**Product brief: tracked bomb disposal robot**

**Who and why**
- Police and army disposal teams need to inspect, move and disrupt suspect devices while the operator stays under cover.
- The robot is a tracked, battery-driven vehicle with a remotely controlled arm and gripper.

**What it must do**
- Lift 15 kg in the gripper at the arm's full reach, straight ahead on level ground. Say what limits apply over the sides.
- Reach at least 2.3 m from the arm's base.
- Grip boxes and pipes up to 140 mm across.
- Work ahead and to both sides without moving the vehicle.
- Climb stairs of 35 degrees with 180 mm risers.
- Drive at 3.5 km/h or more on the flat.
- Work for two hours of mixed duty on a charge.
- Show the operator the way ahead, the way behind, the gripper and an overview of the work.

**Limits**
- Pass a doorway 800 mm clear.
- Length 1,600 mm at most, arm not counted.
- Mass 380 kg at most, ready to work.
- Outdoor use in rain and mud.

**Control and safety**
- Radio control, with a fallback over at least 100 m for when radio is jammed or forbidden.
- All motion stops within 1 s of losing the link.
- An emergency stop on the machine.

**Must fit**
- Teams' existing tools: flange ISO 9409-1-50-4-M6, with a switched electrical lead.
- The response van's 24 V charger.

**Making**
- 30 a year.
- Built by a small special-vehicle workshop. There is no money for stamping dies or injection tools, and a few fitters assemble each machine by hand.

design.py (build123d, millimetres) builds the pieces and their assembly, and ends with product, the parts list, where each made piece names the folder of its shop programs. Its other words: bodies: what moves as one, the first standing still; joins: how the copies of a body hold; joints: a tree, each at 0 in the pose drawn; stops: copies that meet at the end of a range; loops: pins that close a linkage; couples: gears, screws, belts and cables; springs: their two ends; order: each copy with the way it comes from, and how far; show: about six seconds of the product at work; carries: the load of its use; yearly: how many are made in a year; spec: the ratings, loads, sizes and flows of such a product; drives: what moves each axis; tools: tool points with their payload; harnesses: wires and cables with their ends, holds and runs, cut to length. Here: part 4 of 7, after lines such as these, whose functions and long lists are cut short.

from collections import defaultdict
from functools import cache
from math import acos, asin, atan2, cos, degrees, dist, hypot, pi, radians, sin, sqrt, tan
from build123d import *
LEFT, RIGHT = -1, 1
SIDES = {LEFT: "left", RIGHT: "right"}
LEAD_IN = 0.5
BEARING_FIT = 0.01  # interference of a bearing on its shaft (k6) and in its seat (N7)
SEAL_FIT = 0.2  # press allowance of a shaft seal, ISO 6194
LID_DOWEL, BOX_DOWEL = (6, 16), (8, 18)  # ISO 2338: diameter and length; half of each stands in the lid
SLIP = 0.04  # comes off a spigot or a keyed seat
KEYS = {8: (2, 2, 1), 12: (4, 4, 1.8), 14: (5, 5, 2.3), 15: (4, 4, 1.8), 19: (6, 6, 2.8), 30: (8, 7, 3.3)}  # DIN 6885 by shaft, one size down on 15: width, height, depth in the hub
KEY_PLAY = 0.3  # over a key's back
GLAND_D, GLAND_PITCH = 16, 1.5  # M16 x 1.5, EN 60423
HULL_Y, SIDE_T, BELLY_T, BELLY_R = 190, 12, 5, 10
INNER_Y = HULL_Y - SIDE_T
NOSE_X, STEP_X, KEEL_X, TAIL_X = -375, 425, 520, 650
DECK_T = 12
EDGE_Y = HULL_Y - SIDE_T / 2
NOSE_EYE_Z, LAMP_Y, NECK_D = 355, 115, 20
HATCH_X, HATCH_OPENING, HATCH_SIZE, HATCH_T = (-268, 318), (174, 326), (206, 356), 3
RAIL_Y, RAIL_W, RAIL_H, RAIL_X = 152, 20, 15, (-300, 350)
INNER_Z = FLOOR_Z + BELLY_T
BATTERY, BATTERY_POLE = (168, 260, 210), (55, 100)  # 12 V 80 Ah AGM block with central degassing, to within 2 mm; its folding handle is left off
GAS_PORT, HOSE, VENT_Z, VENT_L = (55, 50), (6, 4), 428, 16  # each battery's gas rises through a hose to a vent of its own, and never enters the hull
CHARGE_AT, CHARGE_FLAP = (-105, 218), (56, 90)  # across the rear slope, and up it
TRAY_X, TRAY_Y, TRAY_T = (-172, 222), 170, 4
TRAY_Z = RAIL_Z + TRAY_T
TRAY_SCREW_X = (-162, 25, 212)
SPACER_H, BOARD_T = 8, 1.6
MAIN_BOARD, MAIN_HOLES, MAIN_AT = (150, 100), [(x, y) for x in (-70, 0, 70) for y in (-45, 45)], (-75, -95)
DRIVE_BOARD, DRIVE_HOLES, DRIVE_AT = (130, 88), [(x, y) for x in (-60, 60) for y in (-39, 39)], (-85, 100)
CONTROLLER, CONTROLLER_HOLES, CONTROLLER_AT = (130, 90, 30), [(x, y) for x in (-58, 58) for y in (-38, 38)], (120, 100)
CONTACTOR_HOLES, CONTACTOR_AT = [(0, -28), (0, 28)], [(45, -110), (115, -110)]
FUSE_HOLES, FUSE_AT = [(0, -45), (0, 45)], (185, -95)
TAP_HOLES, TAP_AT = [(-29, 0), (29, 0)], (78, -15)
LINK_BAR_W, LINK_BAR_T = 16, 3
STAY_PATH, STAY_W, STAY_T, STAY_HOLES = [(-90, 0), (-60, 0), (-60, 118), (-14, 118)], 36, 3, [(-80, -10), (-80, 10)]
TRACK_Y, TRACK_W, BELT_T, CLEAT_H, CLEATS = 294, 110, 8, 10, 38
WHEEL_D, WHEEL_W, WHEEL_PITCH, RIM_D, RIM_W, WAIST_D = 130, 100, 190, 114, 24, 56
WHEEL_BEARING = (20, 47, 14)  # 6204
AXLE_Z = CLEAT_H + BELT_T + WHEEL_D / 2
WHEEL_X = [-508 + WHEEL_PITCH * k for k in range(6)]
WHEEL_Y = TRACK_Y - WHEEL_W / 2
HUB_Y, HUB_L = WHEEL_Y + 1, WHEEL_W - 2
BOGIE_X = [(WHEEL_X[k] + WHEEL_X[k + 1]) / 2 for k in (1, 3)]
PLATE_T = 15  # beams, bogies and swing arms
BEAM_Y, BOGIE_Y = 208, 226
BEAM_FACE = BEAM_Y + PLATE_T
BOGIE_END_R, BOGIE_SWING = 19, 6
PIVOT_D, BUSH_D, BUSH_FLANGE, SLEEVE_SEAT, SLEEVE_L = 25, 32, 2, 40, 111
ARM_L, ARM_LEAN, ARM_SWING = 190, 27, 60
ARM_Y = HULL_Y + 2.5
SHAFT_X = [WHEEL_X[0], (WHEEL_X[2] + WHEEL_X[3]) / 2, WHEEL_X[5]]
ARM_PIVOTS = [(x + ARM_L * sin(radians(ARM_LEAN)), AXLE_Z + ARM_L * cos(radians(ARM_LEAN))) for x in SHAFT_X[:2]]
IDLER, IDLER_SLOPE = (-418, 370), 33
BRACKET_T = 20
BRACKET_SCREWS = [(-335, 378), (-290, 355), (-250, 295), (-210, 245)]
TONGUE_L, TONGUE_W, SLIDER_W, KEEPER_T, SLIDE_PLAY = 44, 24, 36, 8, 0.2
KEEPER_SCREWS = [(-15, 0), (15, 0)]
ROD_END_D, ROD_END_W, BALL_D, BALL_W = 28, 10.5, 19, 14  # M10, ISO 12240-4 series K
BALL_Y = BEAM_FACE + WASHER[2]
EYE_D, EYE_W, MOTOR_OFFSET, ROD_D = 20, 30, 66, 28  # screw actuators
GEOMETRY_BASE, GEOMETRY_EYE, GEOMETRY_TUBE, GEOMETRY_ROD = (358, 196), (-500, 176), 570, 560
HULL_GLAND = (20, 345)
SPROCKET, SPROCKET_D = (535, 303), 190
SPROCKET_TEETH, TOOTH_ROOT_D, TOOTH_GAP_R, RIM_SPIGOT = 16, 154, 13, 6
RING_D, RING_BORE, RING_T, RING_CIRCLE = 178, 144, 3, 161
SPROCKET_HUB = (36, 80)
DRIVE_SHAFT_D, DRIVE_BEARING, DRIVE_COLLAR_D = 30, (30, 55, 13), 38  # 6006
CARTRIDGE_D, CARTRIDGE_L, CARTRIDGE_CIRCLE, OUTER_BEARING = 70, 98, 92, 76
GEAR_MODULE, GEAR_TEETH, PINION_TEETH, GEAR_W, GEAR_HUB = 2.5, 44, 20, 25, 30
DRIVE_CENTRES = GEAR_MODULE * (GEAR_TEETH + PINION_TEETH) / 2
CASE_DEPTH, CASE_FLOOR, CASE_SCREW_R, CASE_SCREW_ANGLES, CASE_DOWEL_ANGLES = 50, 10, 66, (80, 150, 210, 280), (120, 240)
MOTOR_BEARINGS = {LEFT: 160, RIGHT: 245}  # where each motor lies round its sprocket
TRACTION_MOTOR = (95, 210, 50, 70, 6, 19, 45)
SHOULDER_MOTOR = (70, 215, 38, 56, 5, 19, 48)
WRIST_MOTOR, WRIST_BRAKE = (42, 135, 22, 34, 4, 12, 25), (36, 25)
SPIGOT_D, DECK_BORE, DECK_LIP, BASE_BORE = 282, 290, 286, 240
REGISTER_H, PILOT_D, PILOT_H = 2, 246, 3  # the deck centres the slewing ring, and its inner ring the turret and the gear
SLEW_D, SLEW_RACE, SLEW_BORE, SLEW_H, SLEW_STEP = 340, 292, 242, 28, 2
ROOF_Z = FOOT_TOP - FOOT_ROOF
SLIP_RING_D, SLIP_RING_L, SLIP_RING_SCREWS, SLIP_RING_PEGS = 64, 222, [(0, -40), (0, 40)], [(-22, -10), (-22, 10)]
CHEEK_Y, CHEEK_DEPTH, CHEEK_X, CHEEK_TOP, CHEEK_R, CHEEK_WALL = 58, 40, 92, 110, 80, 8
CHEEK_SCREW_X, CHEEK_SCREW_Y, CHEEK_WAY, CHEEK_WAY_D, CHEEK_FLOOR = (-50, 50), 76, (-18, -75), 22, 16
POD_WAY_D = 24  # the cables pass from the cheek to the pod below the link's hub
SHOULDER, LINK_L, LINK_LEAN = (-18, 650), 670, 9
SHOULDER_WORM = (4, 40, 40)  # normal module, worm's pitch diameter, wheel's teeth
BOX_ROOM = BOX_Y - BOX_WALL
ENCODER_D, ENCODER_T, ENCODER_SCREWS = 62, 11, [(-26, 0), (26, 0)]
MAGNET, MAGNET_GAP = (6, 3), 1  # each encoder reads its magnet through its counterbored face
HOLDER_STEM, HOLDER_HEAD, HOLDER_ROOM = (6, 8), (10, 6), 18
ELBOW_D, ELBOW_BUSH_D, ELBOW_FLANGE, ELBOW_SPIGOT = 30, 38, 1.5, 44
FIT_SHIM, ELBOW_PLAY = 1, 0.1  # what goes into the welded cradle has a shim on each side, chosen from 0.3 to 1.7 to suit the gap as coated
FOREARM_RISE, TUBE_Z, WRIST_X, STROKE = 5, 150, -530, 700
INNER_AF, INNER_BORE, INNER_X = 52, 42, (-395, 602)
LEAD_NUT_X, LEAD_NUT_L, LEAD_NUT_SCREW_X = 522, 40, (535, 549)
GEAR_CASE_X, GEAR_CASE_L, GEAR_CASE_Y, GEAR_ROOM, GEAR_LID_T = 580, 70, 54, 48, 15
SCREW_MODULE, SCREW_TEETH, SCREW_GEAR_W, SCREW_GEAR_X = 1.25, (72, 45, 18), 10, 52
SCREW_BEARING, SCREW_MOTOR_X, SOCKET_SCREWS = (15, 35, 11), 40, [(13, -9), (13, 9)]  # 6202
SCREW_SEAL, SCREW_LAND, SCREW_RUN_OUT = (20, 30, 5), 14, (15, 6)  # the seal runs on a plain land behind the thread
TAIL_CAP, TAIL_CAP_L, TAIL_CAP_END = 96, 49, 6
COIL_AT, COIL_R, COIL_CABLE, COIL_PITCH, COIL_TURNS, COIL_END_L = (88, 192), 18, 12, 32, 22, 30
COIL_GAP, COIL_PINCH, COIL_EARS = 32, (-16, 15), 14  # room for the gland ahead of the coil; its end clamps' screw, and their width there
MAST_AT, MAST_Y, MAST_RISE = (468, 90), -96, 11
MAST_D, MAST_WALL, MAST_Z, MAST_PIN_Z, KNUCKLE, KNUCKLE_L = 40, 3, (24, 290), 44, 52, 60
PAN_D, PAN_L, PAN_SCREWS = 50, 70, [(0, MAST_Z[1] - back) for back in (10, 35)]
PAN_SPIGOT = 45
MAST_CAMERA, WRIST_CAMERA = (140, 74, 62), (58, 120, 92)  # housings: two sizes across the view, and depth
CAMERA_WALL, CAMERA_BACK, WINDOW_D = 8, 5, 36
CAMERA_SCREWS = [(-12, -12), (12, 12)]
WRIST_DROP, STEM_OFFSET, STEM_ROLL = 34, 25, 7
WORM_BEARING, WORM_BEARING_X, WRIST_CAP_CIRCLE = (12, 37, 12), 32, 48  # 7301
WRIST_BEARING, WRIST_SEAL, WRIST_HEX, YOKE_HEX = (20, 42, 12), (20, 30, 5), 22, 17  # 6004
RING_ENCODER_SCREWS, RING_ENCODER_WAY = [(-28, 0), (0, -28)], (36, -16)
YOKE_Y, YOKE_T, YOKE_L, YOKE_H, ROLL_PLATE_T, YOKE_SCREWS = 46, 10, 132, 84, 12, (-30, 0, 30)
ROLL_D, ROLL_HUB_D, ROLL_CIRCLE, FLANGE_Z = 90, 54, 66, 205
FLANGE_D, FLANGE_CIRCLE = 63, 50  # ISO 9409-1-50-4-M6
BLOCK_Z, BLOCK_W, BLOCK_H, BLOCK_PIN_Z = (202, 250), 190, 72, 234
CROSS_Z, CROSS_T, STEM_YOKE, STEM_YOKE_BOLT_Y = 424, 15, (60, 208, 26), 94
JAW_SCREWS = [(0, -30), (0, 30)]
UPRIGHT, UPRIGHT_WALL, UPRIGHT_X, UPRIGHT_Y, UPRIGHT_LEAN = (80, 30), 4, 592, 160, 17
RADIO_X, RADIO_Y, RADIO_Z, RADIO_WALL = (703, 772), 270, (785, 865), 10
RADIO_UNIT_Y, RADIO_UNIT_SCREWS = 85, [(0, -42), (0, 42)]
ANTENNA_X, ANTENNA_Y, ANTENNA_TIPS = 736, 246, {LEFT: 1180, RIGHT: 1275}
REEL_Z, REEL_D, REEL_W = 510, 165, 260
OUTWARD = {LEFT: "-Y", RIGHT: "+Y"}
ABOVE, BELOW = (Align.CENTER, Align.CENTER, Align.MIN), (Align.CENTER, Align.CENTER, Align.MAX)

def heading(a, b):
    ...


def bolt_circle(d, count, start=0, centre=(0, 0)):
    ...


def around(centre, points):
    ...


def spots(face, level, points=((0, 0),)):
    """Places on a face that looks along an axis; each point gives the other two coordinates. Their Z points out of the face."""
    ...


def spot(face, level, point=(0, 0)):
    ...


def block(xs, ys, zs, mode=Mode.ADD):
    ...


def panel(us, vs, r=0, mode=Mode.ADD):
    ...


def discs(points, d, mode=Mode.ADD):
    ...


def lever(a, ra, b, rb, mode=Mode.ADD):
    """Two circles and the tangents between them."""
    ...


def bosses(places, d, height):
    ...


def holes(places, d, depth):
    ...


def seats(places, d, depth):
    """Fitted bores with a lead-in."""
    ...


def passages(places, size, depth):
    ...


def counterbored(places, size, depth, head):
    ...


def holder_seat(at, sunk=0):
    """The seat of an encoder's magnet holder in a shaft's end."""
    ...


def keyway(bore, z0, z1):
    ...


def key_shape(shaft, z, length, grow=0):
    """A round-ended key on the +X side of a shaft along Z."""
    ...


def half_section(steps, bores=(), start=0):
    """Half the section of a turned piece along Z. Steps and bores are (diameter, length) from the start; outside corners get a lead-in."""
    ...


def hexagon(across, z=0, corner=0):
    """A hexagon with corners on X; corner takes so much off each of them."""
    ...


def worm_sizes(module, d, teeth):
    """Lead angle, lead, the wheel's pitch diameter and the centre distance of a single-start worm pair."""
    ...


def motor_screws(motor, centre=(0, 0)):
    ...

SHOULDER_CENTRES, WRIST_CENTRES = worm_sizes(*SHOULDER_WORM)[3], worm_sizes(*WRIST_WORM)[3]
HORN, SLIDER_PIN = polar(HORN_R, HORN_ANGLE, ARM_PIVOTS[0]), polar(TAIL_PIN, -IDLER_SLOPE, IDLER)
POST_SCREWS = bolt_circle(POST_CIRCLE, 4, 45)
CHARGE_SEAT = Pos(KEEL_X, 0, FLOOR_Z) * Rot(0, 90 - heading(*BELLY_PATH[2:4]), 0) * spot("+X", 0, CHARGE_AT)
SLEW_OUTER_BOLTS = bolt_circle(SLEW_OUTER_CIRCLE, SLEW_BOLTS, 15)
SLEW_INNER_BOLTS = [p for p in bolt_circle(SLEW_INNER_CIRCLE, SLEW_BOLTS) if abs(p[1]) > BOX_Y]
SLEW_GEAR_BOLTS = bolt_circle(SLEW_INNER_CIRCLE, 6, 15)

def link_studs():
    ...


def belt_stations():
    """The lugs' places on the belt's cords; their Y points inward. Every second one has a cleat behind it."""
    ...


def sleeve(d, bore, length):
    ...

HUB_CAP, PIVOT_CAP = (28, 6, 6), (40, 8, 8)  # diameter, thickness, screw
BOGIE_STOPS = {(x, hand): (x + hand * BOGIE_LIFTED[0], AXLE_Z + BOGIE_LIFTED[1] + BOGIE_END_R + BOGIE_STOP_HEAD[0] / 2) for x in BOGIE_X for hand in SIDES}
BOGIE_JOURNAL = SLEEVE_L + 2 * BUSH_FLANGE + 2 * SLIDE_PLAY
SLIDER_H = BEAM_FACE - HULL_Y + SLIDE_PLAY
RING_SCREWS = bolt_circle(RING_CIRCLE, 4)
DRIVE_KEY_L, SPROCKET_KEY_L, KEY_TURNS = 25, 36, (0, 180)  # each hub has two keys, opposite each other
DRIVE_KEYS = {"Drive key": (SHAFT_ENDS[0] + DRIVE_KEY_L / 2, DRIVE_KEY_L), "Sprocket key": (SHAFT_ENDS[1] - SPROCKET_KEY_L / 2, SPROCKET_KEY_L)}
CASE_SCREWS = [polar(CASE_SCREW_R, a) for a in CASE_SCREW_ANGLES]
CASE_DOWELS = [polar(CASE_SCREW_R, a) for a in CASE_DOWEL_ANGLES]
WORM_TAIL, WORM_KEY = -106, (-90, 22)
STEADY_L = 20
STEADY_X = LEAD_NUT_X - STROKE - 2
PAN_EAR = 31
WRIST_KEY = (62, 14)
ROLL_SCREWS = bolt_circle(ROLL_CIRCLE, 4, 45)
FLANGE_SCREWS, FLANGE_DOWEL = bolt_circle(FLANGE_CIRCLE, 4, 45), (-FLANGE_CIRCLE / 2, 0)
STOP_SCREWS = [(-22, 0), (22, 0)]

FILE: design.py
IDLER_BEARING, DRIVE_SEAL, DECK_SEAL_H = (8, 22, 7), (DRIVE_COLLAR_D, 55, 8), 8  # 608


def make_sprocket_seal():
    return sleeve(DRIVE_SEAL[1] + SEAL_FIT, DRIVE_SEAL[0], DRIVE_SEAL[2])


def make_wrist_seal():
    return sleeve(WRIST_SEAL[1] + SEAL_FIT, WRIST_SEAL[0], WRIST_SEAL[2])


def make_screw_seal():
    return sleeve(SCREW_SEAL[1] + SEAL_FIT, SCREW_SEAL[0], SCREW_SEAL[2])


def make_turret_seal():
    return sleeve(DECK_BORE + SEAL_FIT, SPIGOT_D, DECK_SEAL_H)


def drive_key(length):
    """A square-ended key on the +X side of the sprocket shaft."""
    width, height, depth = KEYS[DRIVE_SHAFT_D]
    top = DRIVE_SHAFT_D / 2 + depth - KEY_PLAY
    with BuildPart() as key:
        block((top - height, top), (-width / 2, width / 2), (-length / 2, length / 2))
    return key.part


def make_shoulder_key():
    return key_shape(SHOULDER_MOTOR[5], *WORM_KEY)


def make_wrist_key():
    return key_shape(WRIST_MOTOR[5], *WRIST_KEY)


def make_screw_key():
    return key_shape(SCREW_BEARING[0], GEAR_CASE_X + (GEAR_ROOM + GEAR_CASE_L) / 2, 16)


def make_gear_shim():
    return sleeve(37, DRIVE_SHAFT_D + 0.1, 1)


def make_elbow_shim():
    return sleeve(42, ELBOW_D + 0.1, FIT_SHIM)


def make_idler_shim():
    return sleeve(12, 8.1, SCREW_GEAR_X - GEAR_ROOM + 1.5)


def make_encoder_magnet():
    with BuildPart() as magnet:
        Cylinder(MAGNET[0] / 2, MAGNET[1], align=ABOVE)
    return magnet.part


def make_board_spacer():
    with BuildPart() as spacer:
        extrude(hexagon(5.5), SPACER_H)
        Cylinder(1.5, 4, align=BELOW)
        holes(spots("+Z", SPACER_H), 3, 6)
    return spacer.part


GLAND_L, SMALL_GLAND_L, GLAND_SEAL, GLAND_THREAD = 25, 16, 10, 8


def gland(bore):
    """The bore is that of its seal, done up on the cable."""
    with BuildPart() as body:
        revolve(half_section([(GLAND_D, GLAND_THREAD), (15, 5.5), (21, GLAND_L - 10.5), (17, 5)], start=-GLAND_THREAD), Axis.Z)
        extrude(hexagon(19), 3.5)
        Hole(bore / 2)
        holes(spots("-Z", -GLAND_THREAD), 11, GLAND_THREAD + GLAND_L - GLAND_SEAL)
    return body.part


def make_encoder_gland():
    """M8 x 1.25, with an O-ring under its hexagon."""
    with BuildPart() as body:
        revolve(half_section([(8, GLAND_THREAD), (8.5, 5), (11, SMALL_GLAND_L - 8), (8, 3)], start=-GLAND_THREAD), Axis.Z)
        extrude(hexagon(11), 3)
        Hole(3 / 2)
    return body.part


def blanking_plug(hole):
    with BuildPart() as plug:
        revolve(half_section([(hole + 0.4, UPRIGHT_WALL), (hole + 4, 1.5)], start=-UPRIGHT_WALL), Axis.Z)
    return plug.part


GROMMET_WAYS = [((-1, 5), 8), ((-1, -5), 7), ((7, 0), 3)]  # place and bore, one for each cable


def make_turret_grommet():
    with BuildPart() as grommet:
        revolve(half_section([(CHEEK_WAY_D + 1.6, 8), (CHEEK_WAY_D + 5, 2)], start=-8), Axis.Z)
        for at, bore in GROMMET_WAYS:
            holes(spots("+Z", 2, [at]), bore, 10)
    return grommet.part


def make_breather():
    with BuildPart() as body:
        revolve(half_section([(GLAND_D, 10), (17, 8)], [(9, 16), (0, 2)], start=-10), Axis.Z)
        extrude(hexagon(19), 3.5)
        holes(spots("-Z", -10), 9, 16)
        holes(spots("+X", 10, [(0, 4.8)]), 1.5, 20)
    return body.part


def make_pod_bush():
    return sleeve(POD_WAY_D + SEAL_FIT, POD_WAY_D - 2, 2 * CHEEK_WALL + 2)


def make_battery_vent():
    """The hose is pushed into its inner end; the gas leaves through a sintered flame arrester under its cap."""
    with BuildPart() as body:
        revolve(half_section([(12, VENT_L - SIDE_T), (GLAND_D, SIDE_T), (17, 12)], [(HOSE[0], 14), (HOSE[1], VENT_L - 10), (12, 6), (0, 2)], start=-VENT_L), Axis.Z)
        extrude(hexagon(19), 3.5)
        holes(spots("+Z", 4), HOSE[1], 4)
        holes(spots("+X", 10, [(0, 7)]), 3, 20)
    return body.part


def make_camera_socket():
    """M12, IEC 61076-2-101."""
    with BuildPart() as body:
        revolve(half_section([(GLAND_D, CAMERA_BACK), (15, 13)], [(0, CAMERA_BACK + 4), (12, 9)], start=-CAMERA_BACK), Axis.Z)
        extrude(hexagon(19), 3.5)
        Cylinder(4, 13, align=ABOVE)
    return body.part


SOCKET_L = 16


def arm_socket():
    """M17 circular connector."""
    with BuildPart() as body:
        revolve(half_section([(GLAND_D, 6), (17, SOCKET_L)], [(0, SOCKET_L + 5), (14, 1)], start=-6), Axis.Z)
        extrude(hexagon(19), 3.5)
    return body.part


def make_charge_socket():
    """It is shut by its flap."""
    with BuildPart() as body:
        with BuildSketch():
            RectangleRounded(*CHARGE_FLAP, 6)
        extrude(amount=3)
        with BuildSketch():
            RectangleRounded(CHARGE_FLAP[0] - 8, CHARGE_FLAP[1] - 8, 5)
        extrude(amount=11)
        bosses(spots("+Y", -30, [(5 - CHARGE_FLAP[0] / 2, 8)]), 8, 60)
        revolve(half_section([(NECK_D, NECK_L + 1)], start=-NECK_L), Axis.Z)
    return body.part


TOOL_PLUG_L = 36


def make_tool_plug():
    """M12, IEC 61076-2-101."""
    with BuildPart() as body:
        revolve(half_section([(8, 8), (13, TOOL_PLUG_L - 19), (15, 11)], [(0, TOOL_PLUG_L - 7), (12, 7)]), Axis.Z)
        bosses(spots("+Z", TOOL_PLUG_L - 7), 8, 7)
    return body.part


CLIP_AT = (-14, 0, 6.5)


def cable_clip(bore):
    """The cable runs along Y."""
    with BuildPart() as clip:
        block((CLIP_AT[0], 6), (-6, 6), (0, 2))
        with BuildSketch(Plane.XZ):
            discs([CLIP_AT[::2]], 13)
        extrude(amount=6, both=True)
        holes(spots("+Y", 6, [CLIP_AT[::2]]), bore, 12)
        passages(spots("+Z", 2), 5, 2)
    return clip.part


TIE_H = 5


def make_tie_mount():
    """The cable runs along Y, over the bridge."""
    with BuildPart() as mount:
        Box(20, 20, 1.5, align=ABOVE)
        Box(7, 10, TIE_H, align=ABOVE)
        block((-4, 4), (-3, 3), (1.5, TIE_H - 1.5), Mode.SUBTRACT)
    return mount.part


# ---- Bought units, by their outsides


def gearmotor(motor, brake=None):
    """Gearhead, motor, then the hood over brake and encoder; a small motor carries its brake behind the hood."""
    d, length, pilot, _, size, shaft, _ = motor
    with BuildPart() as case:
        revolve(half_section([(d - 6, 0.22 * length), (d - 2, 0.45 * length), (d, 0.33 * length), (pilot - SLIP, 2)], start=-length), Axis.Z)
        holes(spots("+Z", 2), shaft + 0.1, 27)
        holes(spots("+Z", 0, motor_screws(motor)), size, 12)
        if brake:
            bosses(spots("-Z", -length), *brake)
    return case.part


def motor_shaft(motor, fit):
    d, length = motor[5:]
    with BuildPart() as shaft:
        revolve(half_section([(d + fit, length + 25)], start=-25), Axis.Z)
        add(key_shape(d, 0.72 * length, 0.45 * length))
    return shaft.part


def actuator_eye(z):
    bosses(spots("+Y", -EYE_W / 2, [(0, z)]), 36, EYE_W)
    holes(spots("+Y", EYE_W / 2, [(0, z)]), EYE_D, EYE_W)


ACTUATOR_MOTOR_END = 205


def actuator_case(tube):
    with BuildPart() as case:
        with BuildSketch(Plane.XY.offset(24)):
            lever((0, 0), 29, (-MOTOR_OFFSET, 0), 34)
        extrude(amount=48)
        fillet(case.faces().sort_by(Axis.Z)[0].edges(), 6)
        revolve(half_section([(50, tube - 92), (54, 20)], start=72), Axis.Z)
        bosses(spots("+Z", 72, [(-MOTOR_OFFSET, 0)]), 64, ACTUATOR_MOTOR_END - 72)
        block((-14, 14), (-EYE_W / 2, EYE_W / 2), (0, 24))
        actuator_eye(0)
        holes(spots("+Z", tube), ROD_D + 0.2, tube - 76)
    return case.part


def actuator_rod(length):
    with BuildPart() as rod:
        Cylinder(ROD_D / 2, length, align=BELOW)
        actuator_eye(0)
    return rod.part


def make_slewing_ring_outer():
    with BuildPart() as ring:
        revolve(half_section([(SLEW_D, SLEW_H)], [(SLEW_RACE, SLEW_H)], start=-SLEW_H), Axis.Z)
        holes(spots("+Z", 0, SLEW_OUTER_BOLTS), 8, SLEW_H)
    return ring.part


def make_slewing_ring_inner():
    with BuildPart() as ring:
        revolve(half_section([(SLEW_RACE - 0.2, SLEW_H)], [(SLEW_BORE, SLEW_H)], start=-SLEW_H - SLEW_STEP), Axis.Z)
        holes(spots("+Z", -SLEW_STEP, SLEW_INNER_BOLTS), 10, SLEW_H)
        holes(spots("+Z", -SLEW_STEP, SLEW_GEAR_BOLTS), 8, SLEW_H)
        seats(spots("+Z", -SLEW_STEP) + spots("-Z", -SLEW_STEP - SLEW_H), PILOT_D, PILOT_H + LEAD_IN)
    return ring.part


def make_slip_ring_rotor():
    with BuildPart() as rotor:
        revolve(half_section([(30, 100), (SLIP_RING_D - 14, 70)], start=-170), Axis.Z)
        with BuildSketch():
            SlotOverall(96, 56, rotation=90)
        extrude(amount=-5)
        passages(spots("+Z", 0, SLIP_RING_SCREWS), 5, 5)
    return rotor.part


def make_slip_ring_stator():
    with BuildPart() as stator:
        revolve(half_section([(SLIP_RING_D, SLIP_RING_L - 70.2)], [(0, SLIP_RING_L - 170.2), (30.1, 100)], start=-SLIP_RING_L), Axis.Z)
        pegs = spots("-Z", -SLIP_RING_L, SLIP_RING_PEGS)
        bosses(pegs, 5.3, 14)
        with Locations(*[peg * Pos(0, 0, 14) for peg in pegs]):
            Cone(2.65, 0.75, 10, align=ABOVE)
        bosses(pegs, 10, ROOF_Z - SLIP_RING_L - TRAY_Z - STAY_PATH[-1][1] - STAY_T)
    return stator.part


def make_pivot_encoder():
    with BuildPart() as encoder:
        revolve(half_section([(ENCODER_D, ENCODER_T)]), Axis.Z)
        counterbored(spots("+Z", ENCODER_T, ENCODER_SCREWS), 4, ENCODER_T, 5)
    return encoder.part


def make_ring_encoder_stator():
    with BuildPart() as stator:
        with BuildSketch():
            lever((0, 0), 34, RING_ENCODER_WAY, 8)
            Circle(18.2, mode=Mode.SUBTRACT)
        extrude(amount=10)
        counterbored(spots("+Z", 10, RING_ENCODER_SCREWS), 3, 10, 4)
    return stator.part


def make_ring_encoder_rotor():
    with BuildPart() as rotor:
        bosses(spots("+Z", 1), 36, 11)
        extrude(hexagon(WRIST_HEX + SLIP), 12, mode=Mode.SUBTRACT)
    return rotor.part


LIMITER_X = (WORM_BEARING_X + WORM_BEARING[2] + SLIDE_PLAY, 91)


def make_torque_limiter():
    length = LIMITER_X[1] - LIMITER_X[0]
    with BuildPart() as limiter:
        revolve(half_section([(20, 10), (27, length - 20), (24, 10)], [(WRIST_MOTOR[5], length)], start=LIMITER_X[0]), Axis.Z)
        keyway(WRIST_MOTOR[5], *LIMITER_X)
    return limiter.part


SCREW_SHOULDER = GEAR_CASE_X + GEAR_ROOM - SCREW_BEARING[2]
SCREW_NUT_X = GEAR_CASE_X + GEAR_CASE_L + SCREW_BEARING[2]
SCREW_END = GEAR_CASE_X + GEAR_CASE_L + GEAR_LID_T + TAIL_CAP_L - TAIL_CAP_END - ENCODER_T - MAGNET_GAP - HOLDER_HEAD[1]


def make_lead_screw():
    thread = (20, SCREW_SHOULDER - SCREW_LAND - SCREW_RUN_OUT[1] - STEADY_X)
    with BuildPart() as lead:
        revolve(half_section([(14.1, STEADY_L), thread, SCREW_RUN_OUT, (SCREW_SEAL[0], SCREW_LAND), (SCREW_BEARING[0] + BEARING_FIT, SCREW_NUT_X - SCREW_SHOULDER - 1), (12, SCREW_END - SCREW_NUT_X + 1)], start=STEADY_X - STEADY_L), Axis.Z)
        add(make_screw_key(), mode=Mode.SUBTRACT)
        holder_seat(spot("+Z", SCREW_END))
        holes(spots("-Z", STEADY_X - STEADY_L), 6, 14)
    return lead.part


LEAD_NUT_HOLES = [at for face, side in (("+X", 1), ("-X", -1)) for at in spots(face, side * INNER_BORE / 2, [(0, x) for x in LEAD_NUT_SCREW_X])]


def make_lead_nut():
    with BuildPart() as body:
        revolve(half_section([(INNER_BORE - 0.2, LEAD_NUT_L)], [(20.1, LEAD_NUT_L)], start=LEAD_NUT_X), Axis.Z)
        holes(LEAD_NUT_HOLES, 6, INNER_BORE / 2)
    return body.part


def make_roll_actuator():
    with BuildPart() as case:
        revolve(half_section([(ROLL_D, 16), (ROLL_D - 6, 30), (ROLL_D + 4, 20)], [(0, 36), (ROLL_HUB_D + 0.1, 30)], start=YOKE_L), Axis.Z)
        holes(spots("-Z", YOKE_L, ROLL_SCREWS), 6, 12)
    return case.part


def make_roll_flange():
    with BuildPart() as flange:
        revolve(half_section([(ROLL_HUB_D, 30), (FLANGE_D - SLIP, 6.8)], start=FLANGE_Z - 36.8), Axis.Z)
        holes(spots("+Z", FLANGE_Z, FLANGE_SCREWS + [FLANGE_DOWEL]), 6, 6.8)
    return flange.part


JAW_SOCKET = spot("+X", 22, (0, 285))


def make_jaw_actuator():
    with BuildPart() as case:
        revolve(half_section([(36, 100), (30, 42)], [(0, 60), (12.1, 82)], start=BLOCK_Z[1]), Axis.Z)
        with BuildSketch(Plane.XY.offset(BLOCK_Z[1])):
            SlotOverall(76, 22, rotation=90)
        extrude(amount=6)
        passages(spots("+Z", BLOCK_Z[1] + 6, JAW_SCREWS), 5, 6)
        bosses([JAW_SOCKET * Pos(0, 0, -8)], 12, 8)
        holes([JAW_SOCKET], 8, 7)  # M8, IEC 61076-2-104
    return case.part


def make_jaw_actuator_rod():
    with BuildPart() as rod:
        bosses(spots("-Z", CROSS_Z - CROSS_T / 2), 12, 85)
        holes(spots("+Z", CROSS_Z - CROSS_T / 2), 6, 14)
    return rod.part


def make_pan_actuator():
    with BuildPart() as case:
        revolve(half_section([(MAST_D - 2 * MAST_WALL - 0.2, PAN_SPIGOT), (PAN_D, PAN_L - 8)], [(0, PAN_SPIGOT + PAN_L - 38), (24.1, 30)], start=MAST_Z[1] - PAN_SPIGOT), Axis.Z)
        holes(spots("+Y", MAST_D / 2, PAN_SCREWS), 4, MAST_D)
    return case.part


def make_pan_flange():
    top = MAST_Z[1] + PAN_L
    with BuildPart() as flange:
        with BuildSketch(Plane.XY.offset(top)):
            SlotOverall(2 * PAN_EAR + 12, 44, rotation=90)
        extrude(amount=-7.8)
        bosses(spots("-Z", top), 24, 37.8)
        passages(spots("+Z", top, [(0, -PAN_EAR), (0, PAN_EAR)]), 4, 7.8)
    return flange.part


def header(at, pins, pitch=2):
    """The recess of a wire-to-board socket; its pins stand along X."""
    with Locations(at):
        Box((pins + 1) * pitch + 0.2, 2.4 * pitch, 5, align=BELOW, mode=Mode.SUBTRACT)


def camera_header(housing):
    return spot("+Y", 18, (0, 55)) if housing is WRIST_CAMERA else spot("-X", -18, (0, 25)) * Rot(0, 0, 90)


def camera_module(housing):
    length = housing[2] - CAMERA_BACK - 4
    with BuildPart() as camera:
        Box(36, 36, length - 16, align=ABOVE)
        Cylinder(14, length, align=ABOVE)
        holes(spots("-Z", 0, CAMERA_SCREWS), 3, 7)
        header(camera_header(housing), 3)
    return camera.part


NECK_L = 18
NECK_HEADER, BEACON_HEADER = spot("-Z", -NECK_L), spot("-Z", -RADIO_WALL)


def bullet(d, length):
    """A sealed camera or lamp on a threaded neck."""
    with BuildPart() as unit:
        revolve(half_section([(NECK_D, NECK_L), (d - 6, length - 12), (d, 12)], [(0, NECK_L + length - 5), (d - 14, 5)], start=-NECK_L), Axis.Z)
        header(NECK_HEADER, 3)
    return unit.part


def make_drive_camera():
    return bullet(68, 46)


def make_drive_lamp():
    return bullet(46, 30)


def make_battery():
    with BuildPart() as battery:
        Box(*BATTERY, align=ABOVE)
        fillet(battery.edges().filter_by(Axis.Z), 8)
        for side in SIDES:
            terminal(spot("+Z", BATTERY[2], (BATTERY_POLE[0], side * BATTERY_POLE[1])), 6)
        bosses(spots("+Z", BATTERY[2], [GAS_PORT]), 12, VENT_L)
        holes(spots("+Z", BATTERY[2] + VENT_L, [GAS_PORT]), HOSE[0], 14)
    return battery.part


TERMINAL_H = 4


def terminal(at, size):
    bosses([at], 2.4 * size, TERMINAL_H)
    bosses([at], size, TERMINAL_H + 10)


CONTROLLER_STUDS = {name: (x, -25) for name, x in zip(("B-", "B+", "L1", "L2", "R1", "R2"), range(-45, 46, 18))}
CONTACTOR_H, CONTACTOR_STUDS = 55, [(-13, 0), (13, 0)]
FUSE_H, FUSE_STUDS = 22, [(0, -26), (0, 26), (-28, -10)]  # to the isolator, from the battery, from the charge socket
TAP_STUDS = {rail: [(15, y), (-15, y)] for rail, y in (("BAT", -12), ("VM", 12))}  # in and out
ISOLATOR_H, ISOLATOR_STUDS = 42, [(-13, 0), (13, 0)]


CONTROLLER_HEADERS = {0: spot("+Z", CONTROLLER[2], (-38, 30)), LEFT: spot("+Y", CONTROLLER[1] / 2, (0, 14)), RIGHT: spot("+Y", CONTROLLER[1] / 2, (36, 14))}


def make_traction_controller():
    with BuildPart() as unit:
        Box(*CONTROLLER[:2], 4, align=ABOVE)
        Box(CONTROLLER[0] - 24, CONTROLLER[1], CONTROLLER[2], align=ABOVE)
        passages(spots("+Z", 4, CONTROLLER_HOLES), 4, 4)
        for at in spots("+Z", CONTROLLER[2], CONTROLLER_STUDS.values()):
            terminal(at, 5)
        for at in CONTROLLER_HEADERS.values():
            header(at, 3, 3)
    return unit.part


def make_contactor():
    with BuildPart() as unit:
        with BuildSketch():
            SlotOverall(70, 24, rotation=90)
        extrude(amount=4)
        Cylinder(22, CONTACTOR_H, align=ABOVE)
        passages(spots("+Z", 4, CONTACTOR_HOLES), 4, 4)
        for at in spots("+Z", CONTACTOR_H, CONTACTOR_STUDS):
            terminal(at, 6)
    return unit.part


def make_main_fuse():
    with BuildPart() as unit:
        Box(30, 102, 4, align=ABOVE)
        Box(30, 76, FUSE_H, align=ABOVE)
        Box(18, 28, FUSE_H + 10, align=ABOVE)
        block((-38, 0), (-22, 38), (0, FUSE_H))
        passages(spots("+Z", 4, FUSE_HOLES), 4, 4)
        for at in spots("+Z", FUSE_H, FUSE_STUDS):
            terminal(at, 6)
    return unit.part


def make_tap_fuses():
    with BuildPart() as unit:
        Box(68, 46, 4, align=ABOVE)
        Box(46, 46, FUSE_H, align=ABOVE)
        Box(12, 40, FUSE_H + 8, align=ABOVE)
        passages(spots("+Z", 4, TAP_HOLES), 4, 4)
        for at in spots("+Z", FUSE_H, TAP_STUDS["BAT"] + TAP_STUDS["VM"]):
            terminal(at, 5)
    return unit.part


def make_isolator():
    with BuildPart() as unit:
        Cylinder(23, ISOLATOR_H, align=BELOW)
        Cylinder(NECK_D / 2, DECK_T + 10, align=ABOVE)
        Box(18, 5, DECK_T + 18, align=ABOVE)
        for at in spots("-Z", -ISOLATOR_H, ISOLATOR_STUDS):
            terminal(at, 6)
    return unit.part


def make_stop_button():
    with BuildPart() as unit:
        with BuildSketch():
            RectangleRounded(58, 28, 6)
        extrude(amount=16)
        revolve(half_section([(14, 5), (28, 8)], start=16), Axis.Z)
        counterbored(spots("+Z", 16, STOP_SCREWS), 4, 16, 5)
    return unit.part


RADIO_UNIT = (44, 70, 24)
RADIO_HEADER, RADIO_SMA = spot("+Y", RADIO_UNIT[1] / 2, (0, 14)), spot("+Z", RADIO_UNIT[2] + 5, (0, 20))

def radio_unit():
    with BuildPart() as unit:
        Box(*RADIO_UNIT, align=ABOVE)
        Box(16, 94, 3, align=ABOVE)
        passages(spots("+Z", 3, RADIO_UNIT_SCREWS), 4, 3)
        header(RADIO_HEADER, 4, 2.5)
        bosses([RADIO_SMA * Pos(0, 0, -5)], 6.35, 5)
    return unit.part


def antenna(side):
    whip = ANTENNA_TIPS[side] - RADIO_Z[1] - 115
    with BuildPart() as unit:
        revolve(half_section([(GLAND_D, RADIO_WALL), (34, 12), (24, 58), (29, 45), (21, whip)], start=-RADIO_WALL), Axis.Z)
    return unit.part


def make_beacon():
    with BuildPart() as unit:
        revolve(half_section([(GLAND_D, RADIO_WALL), (26, 8), (16, 22)], start=-RADIO_WALL), Axis.Z)
        with Locations((0, 0, 30)):
            Cone(14, 27, 34, align=ABOVE)
        bosses(spots("+Z", 64), 54, 6)
        header(BEACON_HEADER, 2)
    return unit.part


REEL_Y = UPRIGHT_Y - UPRIGHT[1] / 2


def make_reel_spindle():
    cheek = REEL_Y - REEL_W / 2 - SLIDE_PLAY
    with BuildPart() as spindle:
        revolve(half_section([(54, cheek), (30, 2 * (REEL_Y - cheek)), (54, cheek)], start=-REEL_Y), Axis.Z)
        holes(spots("+Z", REEL_Y) + spots("-Z", -REEL_Y), 8, 20)
    return spindle.part


def make_reel_drum():
    with BuildPart() as drum:
        revolve(half_section([(REEL_D + 8, 5), (REEL_D - 4, REEL_W - 10), (REEL_D + 8, 5)], [(30.1, REEL_W)], start=-REEL_W / 2), Axis.Z)
    return drum.part


def make_coiled_cable():
    with BuildPart() as coil:
        with BuildLine() as path:
            for k in range(COIL_TURNS):
                Helix(COIL_PITCH, COIL_PITCH, COIL_R, center=(0, 0, k * COIL_PITCH))
        start = path.edges().sort_by(Axis.Z)[0]
        with BuildSketch(Plane(start @ 0, z_dir=start % 0)):
            Circle(COIL_CABLE / 2)
        sweep(is_frenet=True)
    return coil.part


def coil_end(bore):
    """A slit clamp, moulded onto the cable's jacket."""
    with BuildPart() as end:
        with BuildSketch():
            lever((0, 0), 12, (COIL_R, 0), 9)
            panel((COIL_PINCH[0] - 6, 0), (-COIL_EARS / 2, COIL_EARS / 2), 2)
            Circle(bore / 2, mode=Mode.SUBTRACT)
            panel((2 * COIL_PINCH[0], 0), (-1, 1), mode=Mode.SUBTRACT)
        extrude(amount=COIL_END_L)
        passages(spots("+Y", COIL_EARS / 2, [COIL_PINCH]), 4, COIL_EARS)
    return end.part


# ---- Where every copy goes, what it moves with, and the order of assembly
#
# Screws, studs and nuts go in with thread-locking compound, which also seals the holes that are tapped through. Deck, tail plate,
# gear cases and flanges are bedded in liquid gasket, and gears, bushes and guides are greased. None of this is drawn

PLACES, BODIES, JOINS, JOINTS, COUPLES, LOOPS, STOPS, SPRINGS = defaultdict(list), defaultdict(list, hull=[]), [], [], [], [], [], []
X, Y, Z = Vector(1, 0, 0), Vector(0, 1, 0), Vector(0, 0, 1)
HOME = Location()


def point(frame, *p):
    return [round(v, 3) for v in (frame * Pos(*p)).position] if p else point(frame, 0, 0, 0)


def way(frame, direction=Z):
    return [round(v, 6) for v in (frame * Pos(direction)).position - frame.position]


class Bench:
    """A sub-assembly. Places and ways are given in its frame; a copy comes in along its own Z unless a way is given."""

    def __init__(self, name, body, frame=HOME):
        self.name, self.body, self.frame, self.steps = name, body, frame, []

    def copy(self, piece, at, body=None):
        PLACES[piece].append(self.frame * at)
        name = f"{piece}-{len(PLACES[piece])}"
        BODIES[body or self.body].append(name)
        return name

    def step(self, names, at, come, how):
        if "path" in how:
            how["path"] = [way(self.frame, move) for move in how["path"]]
        elif self.steps and "in_place" not in how:
            how = {"from": way(self.frame, come) if come else way(self.frame * at), "travel": 120, **how}
        self.steps.append({"put": names, **how})

    def put(self, piece, at=HOME, come=None, body=None, join=None, **how):
        name = self.copy(piece, at, body)
        self.step([name], at, come, how)
        if join:
            JOINS.extend([name, other, join[0]] for other in join[1:])
        return name

    def unit(self, parts, at, come=None, **how):
        """The parts of one bought unit: (piece, body), with a further move if it has one."""
        names = [self.copy(piece, at * (move[0] if move else HOME), body) for piece, body, *move in parts]
        self.step(names, at, come, how)
        return names

    def several(self, piece, places, body=None, travel=40):
        by_way = defaultdict(list)
        for at in places:
            by_way[tuple(way(self.frame * at))].append(self.copy(piece, at, body))
        self.steps += [{"put": names, "from": list(come), "travel": travel} for come, names in by_way.items()]
        return [name for names in by_way.values() for name in names]

    def screws(self, kind, size, length, places, body=None, clear=10):
        return self.several(f"{kind} screw M{size}x{length}", places, body, length + clear)

    def dowels(self, places, seat, pin=LID_DOWEL):
        for at in places:
            self.put(f"Dowel {pin[0]}x{pin[1]}", at * Pos(0, 0, -pin[1] / 2), join=("press", seat), travel=40)

    def cap(self, piece, at, body=None):
        _, t, size = HUB_CAP if piece == "Hub cap" else PIVOT_CAP
        self.put(piece, at, body=body)
        self.screws("Countersunk", size, 2 * size + 4, [at * Pos(0, 0, t)], body, 60)

    def bearing(self, name, at, inner, outer, seat, come=None):
        rings = self.unit([(f"{name} inner", inner), (f"{name} outer", outer)], at, come)
        JOINS.append([rings[1], seat, "press"])
        return rings[0]

    def motor(self, name, at, rotor, turn, size, length, wall):
        """A gearmotor behind a wall, with its four screws."""
        parts = self.unit([(f"{name} motor", None), (f"{name} motor shaft", rotor, Rot(0, 0, turn))], at, Vector(way(at, -Z)), travel=200)
        self.screws("Countersunk", size[4], length, [at * Pos(*p, wall) for p in motor_screws(size)])
        return parts

    def board(self, piece, at, mounts):
        self.several("Board spacer", [at * Pos(p) for p in mounts])
        name = self.put(piece, at * Pos(0, 0, SPACER_H))
        self.screws("Button", 3, 6, [at * Pos(*p, SPACER_H + BOARD_T) for p in mounts])
        return name

    def magnet(self, at, body, shaft):
        holder = self.put("Magnet holder", at, body=body, join=("glue", shaft))
        self.put("Encoder magnet", at * Pos(0, 0, HOLDER_HEAD[1] - MAGNET[1]), body=body, join=("glue", holder))

    def glands(self, places, *bores):
        return [self.put(f"Gland {bore}", at, travel=40) for at, bore in zip(places, bores)]

    def add(self, bench, come=None, **how):
        self.steps.append({"group": bench.name, "steps": bench.steps})
        self.step([f"@{bench.name}"], HOME, come, how)


def hinge(name, on, moves, at, axis=Y, **more):
    JOINTS.append({"name": name, "type": "hinge", "on": on, "moves": moves, "at": point(at), "axis": list(axis), **more})


def slide(name, on, moves, at, axis, **more):
    JOINTS.append({"name": name, "type": "slide", "on": on, "moves": moves, "at": point(at), "axis": list(axis), **more})


def meshing(turn, teeth, mate_teeth):
    """How far a gear on +X of another is turned, so that their teeth mesh."""
    return 180 + (180 - turn * teeth) / mate_teeth


def aimed(base, eye, y):
    return Pos(base[0], y, base[1]) * Rot(0, 90 - heading(base, eye), 0)


FLIP = Rot(180, 0, 0)
TURRET = Pos(SHOULDER[0], 0, SHOULDER[1])
LINK = TURRET * Rot(0, -LINK_LEAN, 0)
FOREARM = LINK * Pos(0, 0, LINK_L) * Rot(0, LINK_LEAN + FOREARM_RISE, 0)
TUBE = FOREARM * Pos(0, 0, TUBE_Z)
WRIST = TUBE * Pos(WRIST_X, 0, 0)
YOKE = WRIST * Rot(0, -WRIST_DROP, 0)
ROLL = YOKE * spot("-X", 0, (0, STEM_OFFSET))
STEM = ROLL * Rot(0, 0, STEM_ROLL)
MAST = FOREARM * Pos(MAST_AT[0], MAST_Y, MAST_AT[1]) * Rot(0, MAST_RISE - 90, 0)

# Hull: TIG welded
robot = Bench("robot", "hull")
belly = robot.put("Belly")
for side in SIDES:
    robot.put("Floor rail", Pos(0, side * RAIL_Y, INNER_Z), join=("weld", belly))
battery_frames = [robot.put("Battery frame", Pos(x, 0, INNER_Z), join=("weld", belly)) for x in HATCH_X]
hull_sides = [robot.put(f"{word.title()} hull side", Pos(0, side * EDGE_Y, 0), side * Y, join=("weld", belly)) for side, word in SIDES.items()]
robot.put("Bulkhead", Pos(STEP_X, 0, 0), join=("weld", *hull_sides))

# Traction drives
lug = max(belt_stations(), key=lambda at: at.position.X).position
SPROCKET_TURN = heading(SPROCKET, (lug.X, lug.Y)) + 180 / SPROCKET_TEETH
traction, sprocket_shafts, TRACTION_AT, SPROCKET_AT = {}, {}, {}, {}
for side, word in SIDES.items():
    axis, turning = spot(OUTWARD[side], side * INNER_Y, SPROCKET), f"{word} sprocket"
    SPROCKET_AT[side] = keyed = axis * Rot(0, 0, -side * SPROCKET_TURN)
    bench = Bench(f"{word} sprocket shaft", "hull")
    housing = bench.put("Bearing housing", axis)
    rings = [bench.bearing("Sprocket bearing", axis, turning, "hull", housing, -side * Y)]
    bench.put("Shaft spacer", axis * Pos(0, 0, DRIVE_BEARING[2]), body=turning)
    rings.append(bench.bearing("Sprocket bearing", axis * Pos(0, 0, OUTER_BEARING), turning, "hull", housing))
    bench.put("Sprocket seal", axis * Pos(0, 0, CARTRIDGE_L - DRIVE_SEAL[2]), join=("press", housing))
    sprocket_shafts[side] = bench.put("Sprocket shaft", keyed, body=turning, join=("press", *rings))
    bench.put("Gear shim", axis * Pos(0, 0, -1), -side * Y, turning)
    for piece, (z, _) in DRIVE_KEYS.items():
        for at in (keyed * Rot(0, 0, turn) * Pos(0, 0, z) for turn in KEY_TURNS):
            bench.put(piece, at, Vector(way(at, X)), turning)
    robot.add(bench, side * Y)
    robot.screws("Cap", 8, 20, [axis * Pos(*p, SIDE_T + 10) for p in bolt_circle(CARTRIDGE_CIRCLE, 6)])
    gear = robot.put("Drive gear", keyed * Pos(0, 0, -GEAR_HUB), body=turning, join=("press", sprocket_shafts[side]), path=[[0, -40 * side, 0], [0, 0, 260]])
    robot.put("Pivot cap", keyed * Pos(0, 0, -GEAR_HUB) * FLIP, body=turning, path=[[0, -20 * side, 0], [0, 0, 260]])
    robot.put("Countersunk screw M8x20", keyed * Pos(0, 0, -GEAR_HUB - PIVOT_CAP[1]) * FLIP, body=turning, path=[[0, -30 * side, 0], [0, 0, 260]])
    hinge(f"{word} track", "hull", turning, axis * Pos(0, 0, OUTER_BEARING / 2))
for side in (RIGHT, LEFT):
    word = SIDES[side]
    case = spot(OUTWARD[side], side * INNER_Y, SPROCKET) * Rot(0, 0, -side * MOTOR_BEARINGS[side])
    bench, rotor, seat = Bench(f"{word} drive", "hull", case), f"{word} drive pinion", Pos(DRIVE_CENTRES, 0, -CASE_DEPTH)
    turn = meshing(side * (MOTOR_BEARINGS[side] - SPROCKET_TURN), GEAR_TEETH, PINION_TEETH)
    bench.dowels(spots("+Z", 0, CASE_DOWELS), bench.put("Drive case"))
    traction[side], TRACTION_AT[side] = bench.motor("Traction", seat, rotor, turn, TRACTION_MOTOR, 20, CASE_FLOOR), case * seat
    pinion = bench.put("Drive pinion", Pos(DRIVE_CENTRES, 0, -GEAR_HUB - 1) * Rot(0, 0, turn), body=rotor, join=("press", traction[side][1]))
    robot.add(bench, path=[[0, -40 * side, 0], [20, 0, 45], [0, 0, 400]])
    robot.screws("Cap", 6, 25, [case * at for at in spots("+Z", SIDE_T, CASE_SCREWS)])
    hinge(rotor, "hull", rotor, case * seat)
    COUPLES.append({"follows": rotor, "drive": f"{word} track", "ratio": -GEAR_TEETH / PINION_TEETH, "between": [pinion, f"Drive gear-{1 + (side > 0)}"]})

# Electrics in the hull
for piece, y in (("Drive lamp", -LAMP_Y), ("Drive camera", 0), ("Drive lamp", LAMP_Y)):
    robot.put(piece, spot("-X", NOSE_X, (y, NOSE_EYE_Z)))
    robot.put("Nut M20", spot("+X", NOSE_X + BELLY_T, (y, NOSE_EYE_Z)))
robot.put("Charge socket", CHARGE_SEAT)
robot.put("Nut M20", CHARGE_SEAT * spot("-Z", -BELLY_T), travel=20)
tray = Bench("electronics tray", "hull", Pos(0, 0, TRAY_Z))
tray.put("Tray", Pos(0, 0, -TRAY_T))
tray.board("Main board", Pos(MAIN_AT), MAIN_HOLES)
tray.board("Hull drive board", Pos(DRIVE_AT), DRIVE_HOLES)
for piece, centre, feet in [("Traction controller", CONTROLLER_AT, CONTROLLER_HOLES), ("Main fuse", FUSE_AT, FUSE_HOLES), ("Tap fuses", TAP_AT, TAP_HOLES), ("Slip ring stay", (0, 0), STAY_HOLES)] + [("Contactor", p, CONTACTOR_HOLES) for p in CONTACTOR_AT]:
    tray.put(piece, Pos(centre) * Rot(0, 0, 180 if centre == CONTACTOR_AT[1] else 0))
    tray.screws("Button", 4, 8, spots("+Z", STAY_T if feet is STAY_HOLES else 4, around(centre, feet)))
tray.put("Link bar", Pos(0, 0, CONTACTOR_H + TERMINAL_H))
tray.several("Nut M6", spots("+Z", CONTACTOR_H + TERMINAL_H + LINK_BAR_T, link_studs()))
robot.add(tray, Z)
robot.screws("Button", 6, 16, spots("+Z", TRAY_Z, [(x, side * RAIL_Y) for x in TRAY_SCREW_X for side in SIDES]))

# Undercarriage, on four swing arms
frame = Bench("undercarriage", "undercarriage")
beams = {}
for side, word in SIDES.items():
    out = OUTWARD[side]
    beams[side] = bench = Bench(f"{word} wheel beam", "undercarriage")
    bench.put(f"{word.title()} wheel beam", Pos(0, side * (BEAM_Y + PLATE_T / 2), 0))
    bench.put("Front post", spot(out, side * BEAM_FACE, GEOMETRY_EYE))
    bench.screws("Countersunk", 10, 30, spots(OUTWARD[-side], side * BEAM_Y, around(GEOMETRY_EYE, POST_SCREWS)))
    for x, end in zip(BOGIE_X, ("front", "rear")):
        body, pivot = f"{word} {end} bogie", spot(out, side * BOGIE_Y, (x, AXLE_Z))
        ears = [BOGIE_STOPS[x, hand] for hand in SIDES]
        stops = bench.several("Bogie stop", spots(out, side * BEAM_FACE, ears))
        bench.put("Bogie pin", spot(out, side * BEAM_FACE, (x, AXLE_Z)))
        bench.several("Nut M16", spots(OUTWARD[-side], side * BEAM_Y, [(x, AXLE_Z), *ears]))
        rocker = Bench(body, body, pivot)
        bogie = rocker.put("Bogie")
        tube = rocker.put("Bogie sleeve", Pos(0, 0, BUSH_FLANGE), join=("weld", bogie))
        for at in (Pos(0, 0, BUSH_FLANGE) * FLIP, Pos(0, 0, BUSH_FLANGE + SLEEVE_L)):
            rocker.put("Pivot bush", at, join=("press", tube))
        bench.add(rocker, side * Y)
        bench.cap("Pivot cap", pivot * Pos(0, 0, BOGIE_JOURNAL - SLIDE_PLAY))
        hinge(body, "undercarriage", body, pivot * Pos(0, 0, SLEEVE_L / 2), range=[-BOGIE_SWING, BOGIE_SWING], holds_by="load")
        STOPS += [{"joint": body, "at": -hand * BOGIE_SWING, "between": [bogie, stop]} for hand, stop in zip(SIDES, stops)]
frame.steps = beams[RIGHT].steps
for x, top, end in zip(SHAFT_X, ARM_PIVOTS + [None], ("front", "rear", "tail")):
    bench = Bench(f"{end} cross shaft", "undercarriage")
    bench.put("Cross shaft", spot("-Y", 0, (x, AXLE_Z)))
    for side, word in SIDES.items() if top else ():
        body = f"{word} {end} swing arm"
        swing = Bench(body, body, spot(OUTWARD[side], side * ARM_Y, top) * Rot(0, 0, side * (90 + ARM_LEAN)))
        arm = swing.put("Front swing arm", HOME if side == LEFT else Pos(0, 0, PLATE_T) * FLIP) if end == "front" else swing.put("Swing arm")
        for along in (0, ARM_L):
            swing.put("Pivot bush", Pos(along, 0, 0) * FLIP, join=("press", arm))
        bench.add(swing, side * Y)
        leads = side == LEFT and end == "front"
        hinge("track geometry" if leads else body, "hull", body, swing.frame, -Y, **({"range": [0, ARM_SWING]} if leads else {}))
        if leads:
            hinge("undercarriage", body, "undercarriage", swing.frame * Pos(ARM_L, 0, 0))
        else:
            LOOPS.append({"between": [body, "undercarriage"], "at": point(swing.frame, ARM_L, 0, 0), "axis": list(Y)})
    frame.add(bench, -Y)
frame.add(beams[LEFT], -Y)
axles = defaultdict(list)
for side, word in SIDES.items():
    out = OUTWARD[side]
    frame.screws("Hexagon", 16, 35, spots(out, side * BEAM_FACE, [(SHAFT_X[1], AXLE_Z)]))
    for k, x in enumerate(WHEEL_X):
        carrier = "undercarriage" if k in (0, 5) else f"{word} {'front' if k < 3 else 'rear'} bogie"
        piece, root = ("End axle", BEAM_FACE) if k in (0, 5) else ("Bogie axle", BOGIE_Y + PLATE_T)
        axles[side].append((f"{word} wheel {k + 1}", carrier, (x, AXLE_Z), frame.put(piece, spot(out, side * root, (x, AXLE_Z)), body=carrier)))
robot.add(frame, -Z)

# Tensioners, wheels, sprockets, geometry actuators and tracks
geometry, GEOMETRY_AT, hull_glands = {}, {}, {}
for side, word in SIDES.items():
    out, inward = OUTWARD[side], OUTWARD[-side]
    robot.several("Arm pin", spots(out, side * HULL_Y, ARM_PIVOTS))
    robot.several("Nut M16", spots(inward, side * INNER_Y, ARM_PIVOTS))
    body, guide = f"{word} tensioner", spot(out, side * (HULL_Y - SLIDE_PLAY), IDLER) * Rot(0, 0, side * IDLER_SLOPE)
    bench = Bench(body, body, guide)
    bench.put("Idler bracket", guide.inverse() * Pos(0, side * (HULL_Y + BRACKET_T / 2), 0), body="hull")
    bench.put("Idler slider")
    bench.put("Idler keeper", come=-Z)
    bench.screws("Button", 6, 20, spots("-Z", -KEEPER_T, KEEPER_SCREWS))
    axles[side].append((f"{word} idler", body, IDLER, bench.put("End axle", Pos(0, 0, SLIDER_H))))
    robot.add(bench, side * Y)
    robot.screws("Button", 8, 30, spots(out, side * (HULL_Y + BRACKET_T), BRACKET_SCREWS))
    slide(body, "hull", body, guide * Pos(0, 0, BRACKET_T / 2), way(guide, -X))
    swing, link = f"{word} front swing arm", f"{word} idler link"
    at, eye = spot(out, side * (BALL_Y + BALL_W / 2), HORN) * Rot(0, 0, -side * heading(HORN, SLIDER_PIN)), Pos(dist(HORN, SLIDER_PIN), 0, 0)
    robot.put("Horn spacer", spot(out, side * (ARM_Y + PLATE_T), HORN), body=swing)
    robot.put("Washer M10", spot(out, side * BEAM_FACE, SLIDER_PIN), body=body)
    robot.unit([("Idler link", link), ("Rod end ball", swing), ("Rod end ball", body, eye)], at)
    for pin, length, carrier in ((HORN, 45, swing), (SLIDER_PIN, 30, body)):
        robot.screws("Cap", 10, length, spots(out, side * (BALL_Y + BALL_W), [pin]), carrier)
    hinge(link, swing, link, at)
    LOOPS.append({"between": [link, body], "at": point(at * eye), "axis": list(Y)})
    sprocket = Bench(f"{word} sprocket", f"{word} sprocket", SPROCKET_AT[side] * Pos(0, 0, WHEEL_Y - INNER_Y))
    drum = sprocket.put("Sprocket", join=("press", sprocket_shafts[side]))
    sprocket.several("Sprocket rim", [spot("-Z", RIM_W), spot("+Z", WHEEL_W - RIM_W)])
    sprocket.put("Sprocket ring", Pos(0, 0, WHEEL_W))
    sprocket.screws("Button", 6, 40, spots("+Z", WHEEL_W + RING_T, RING_SCREWS) + spots("-Z", 0, RING_SCREWS))
    robot.add(sprocket, side * Y)
    robot.cap("Pivot cap", sprocket.frame * Pos(0, 0, SPROCKET_HUB[1]), sprocket.body)
    track = f"Track-{1 + (side > 0)}"
    for body, carrier, centre, axle in axles[side]:
        wheel = Bench(body, body, spot(out, side * WHEEL_Y, centre))
        hub = wheel.put("Road wheel")
        tyre = wheel.put("Tyre", join=("overmould", hub), in_place="poured")  # it is pressed and cured on the wheel
        rings = [wheel.bearing("Wheel bearing", Pos(0, 0, 1), carrier, body, hub, -Z)]
        wheel.put("Wheel spacer", Pos(0, 0, 1 + WHEEL_BEARING[2]), body=carrier)
        rings.append(wheel.bearing("Wheel bearing", Pos(0, 0, 1 + HUB_L - WHEEL_BEARING[2]), carrier, body, hub))
        JOINS += [[ring, axle, "press"] for ring in rings]
        robot.add(wheel, side * Y)
        robot.cap("Hub cap", wheel.frame * Pos(0, 0, 1 + HUB_L), carrier)
        hinge(body, carrier, body, wheel.frame * Pos(0, 0, WHEEL_W / 2))
        COUPLES.append({"follows": body, "drive": f"{word} track", "between": [tyre, drum], "belt": track})
    robot.put("Rear post", spot(out, side * HULL_Y, GEOMETRY_BASE))
    robot.screws("Cap", 10, 25, spots(inward, side * INNER_Y, around(GEOMETRY_BASE, POST_SCREWS)))
    case, rod = f"{word} geometry actuator", f"{word} geometry rod"
    GEOMETRY_AT[side] = at = aimed(GEOMETRY_BASE, GEOMETRY_EYE, side * TRACK_Y) * Rot(0, 0, 180)
    eye = Pos(0, 0, dist(GEOMETRY_BASE, GEOMETRY_EYE))
    geometry[side] = robot.unit([("Geometry actuator", case), ("Geometry actuator rod", rod, eye)], at, side * Y)
    for pin, body in ((GEOMETRY_BASE, "hull"), (GEOMETRY_EYE, "undercarriage")):
        robot.cap("Hub cap", spot(out, side * (TRACK_Y + EYE_W / 2 + SLIDE_PLAY), pin), body)
    hinge(case, "hull", case, at)
    slide(rod, case, rod, at * Pos(0, 0, GEOMETRY_TUBE - 100), way(at))
    LOOPS.append({"between": [rod, "undercarriage"], "at": point(at * eye), "axis": list(Y)})
    hull_glands[side] = robot.put("Gland 7", spot(out, side * HULL_Y, HULL_GLAND))
    # The endless track is worked over the wheels with the undercarriage drawn back, the idler link unbolted and the sprocket's outer rim off.
    belt = robot.put("Track", Pos(0, side * TRACK_Y, 0), in_place="wound")
    robot.put("Track cords", Pos(0, side * TRACK_Y, 0), in_place="wound")  # they are cured into the track, and go on with it
    JOINS.append([belt, f"Track cords-{1 + (side > 0)}", "overmould"])

# Tie mounts for the harnesses in the hull
ties = {}
for side, wall, mounts in ((LEFT, hull_sides[0], {"isolator": (40, 385), "contactor": (-80, 235), "left frame front": (40, 300), "left frame rear": (340, 380), "right traction": (380, 240), "charge rear": (380, 335), "charge front": (190, 300)}),
                           (RIGHT, hull_sides[1], {"link front": (-90, 415), "link rear": (130, 415), "right frame front": (0, 385), "right frame rear": (340, 380), "left traction": (275, 280)})):
    for name, at in mounts.items():
        ties[name] = robot.put("Tie mount", spot(OUTWARD[-side], side * INNER_Y, at) * Rot(0, 0, 90), join=("glue", wall), path=[-12 * side * Y, 300 * Z])
    ties[f"{SIDES[side]} geometry"] = robot.put("Tie mount", spot(OUTWARD[-side], side * INNER_Y, (HULL_GLAND[0] - 15, 255)), join=("glue", wall), path=[-12 * side * Y, 300 * Z])
for name, at, turn in (("minus", (-70, 37), 90), ("geometry", (8, 5), 0), ("controller", (125, -15), 0)):
    ties[name] = robot.put("Tie mount", Pos(*at, TRAY_Z) * Rot(0, 0, turn), join=("glue", "Tray-1"), travel=400)

# Shoulder gearbox
gearbox = Bench("shoulder gearbox", "turret", TURRET)
on_link, worm_at = Rot(0, -LINK_LEAN, 0) * spot("-Y", 0), Pos(SHOULDER_CENTRES, 0, 0) * Rot(0, 0, 180)
housing = gearbox.put("Shoulder housing")
gearbox.put("Shoulder bush", spot("-Y", BOX_ROOM), join=("press", housing))
bench = Bench("shoulder wheel", "lower link", TURRET * on_link)
shaft = bench.put("Shoulder shaft")
bench.put("Shoulder wheel")
gearbox.add(bench, -Y)
bench = Bench("shoulder worm", "shoulder worm", TURRET * worm_at)
worm = bench.put("Shoulder worm")
bench.put("Shoulder key", come=X)
gearbox.add(bench, Z, lead=worm_sizes(*SHOULDER_WORM)[1], at=point(bench.frame))
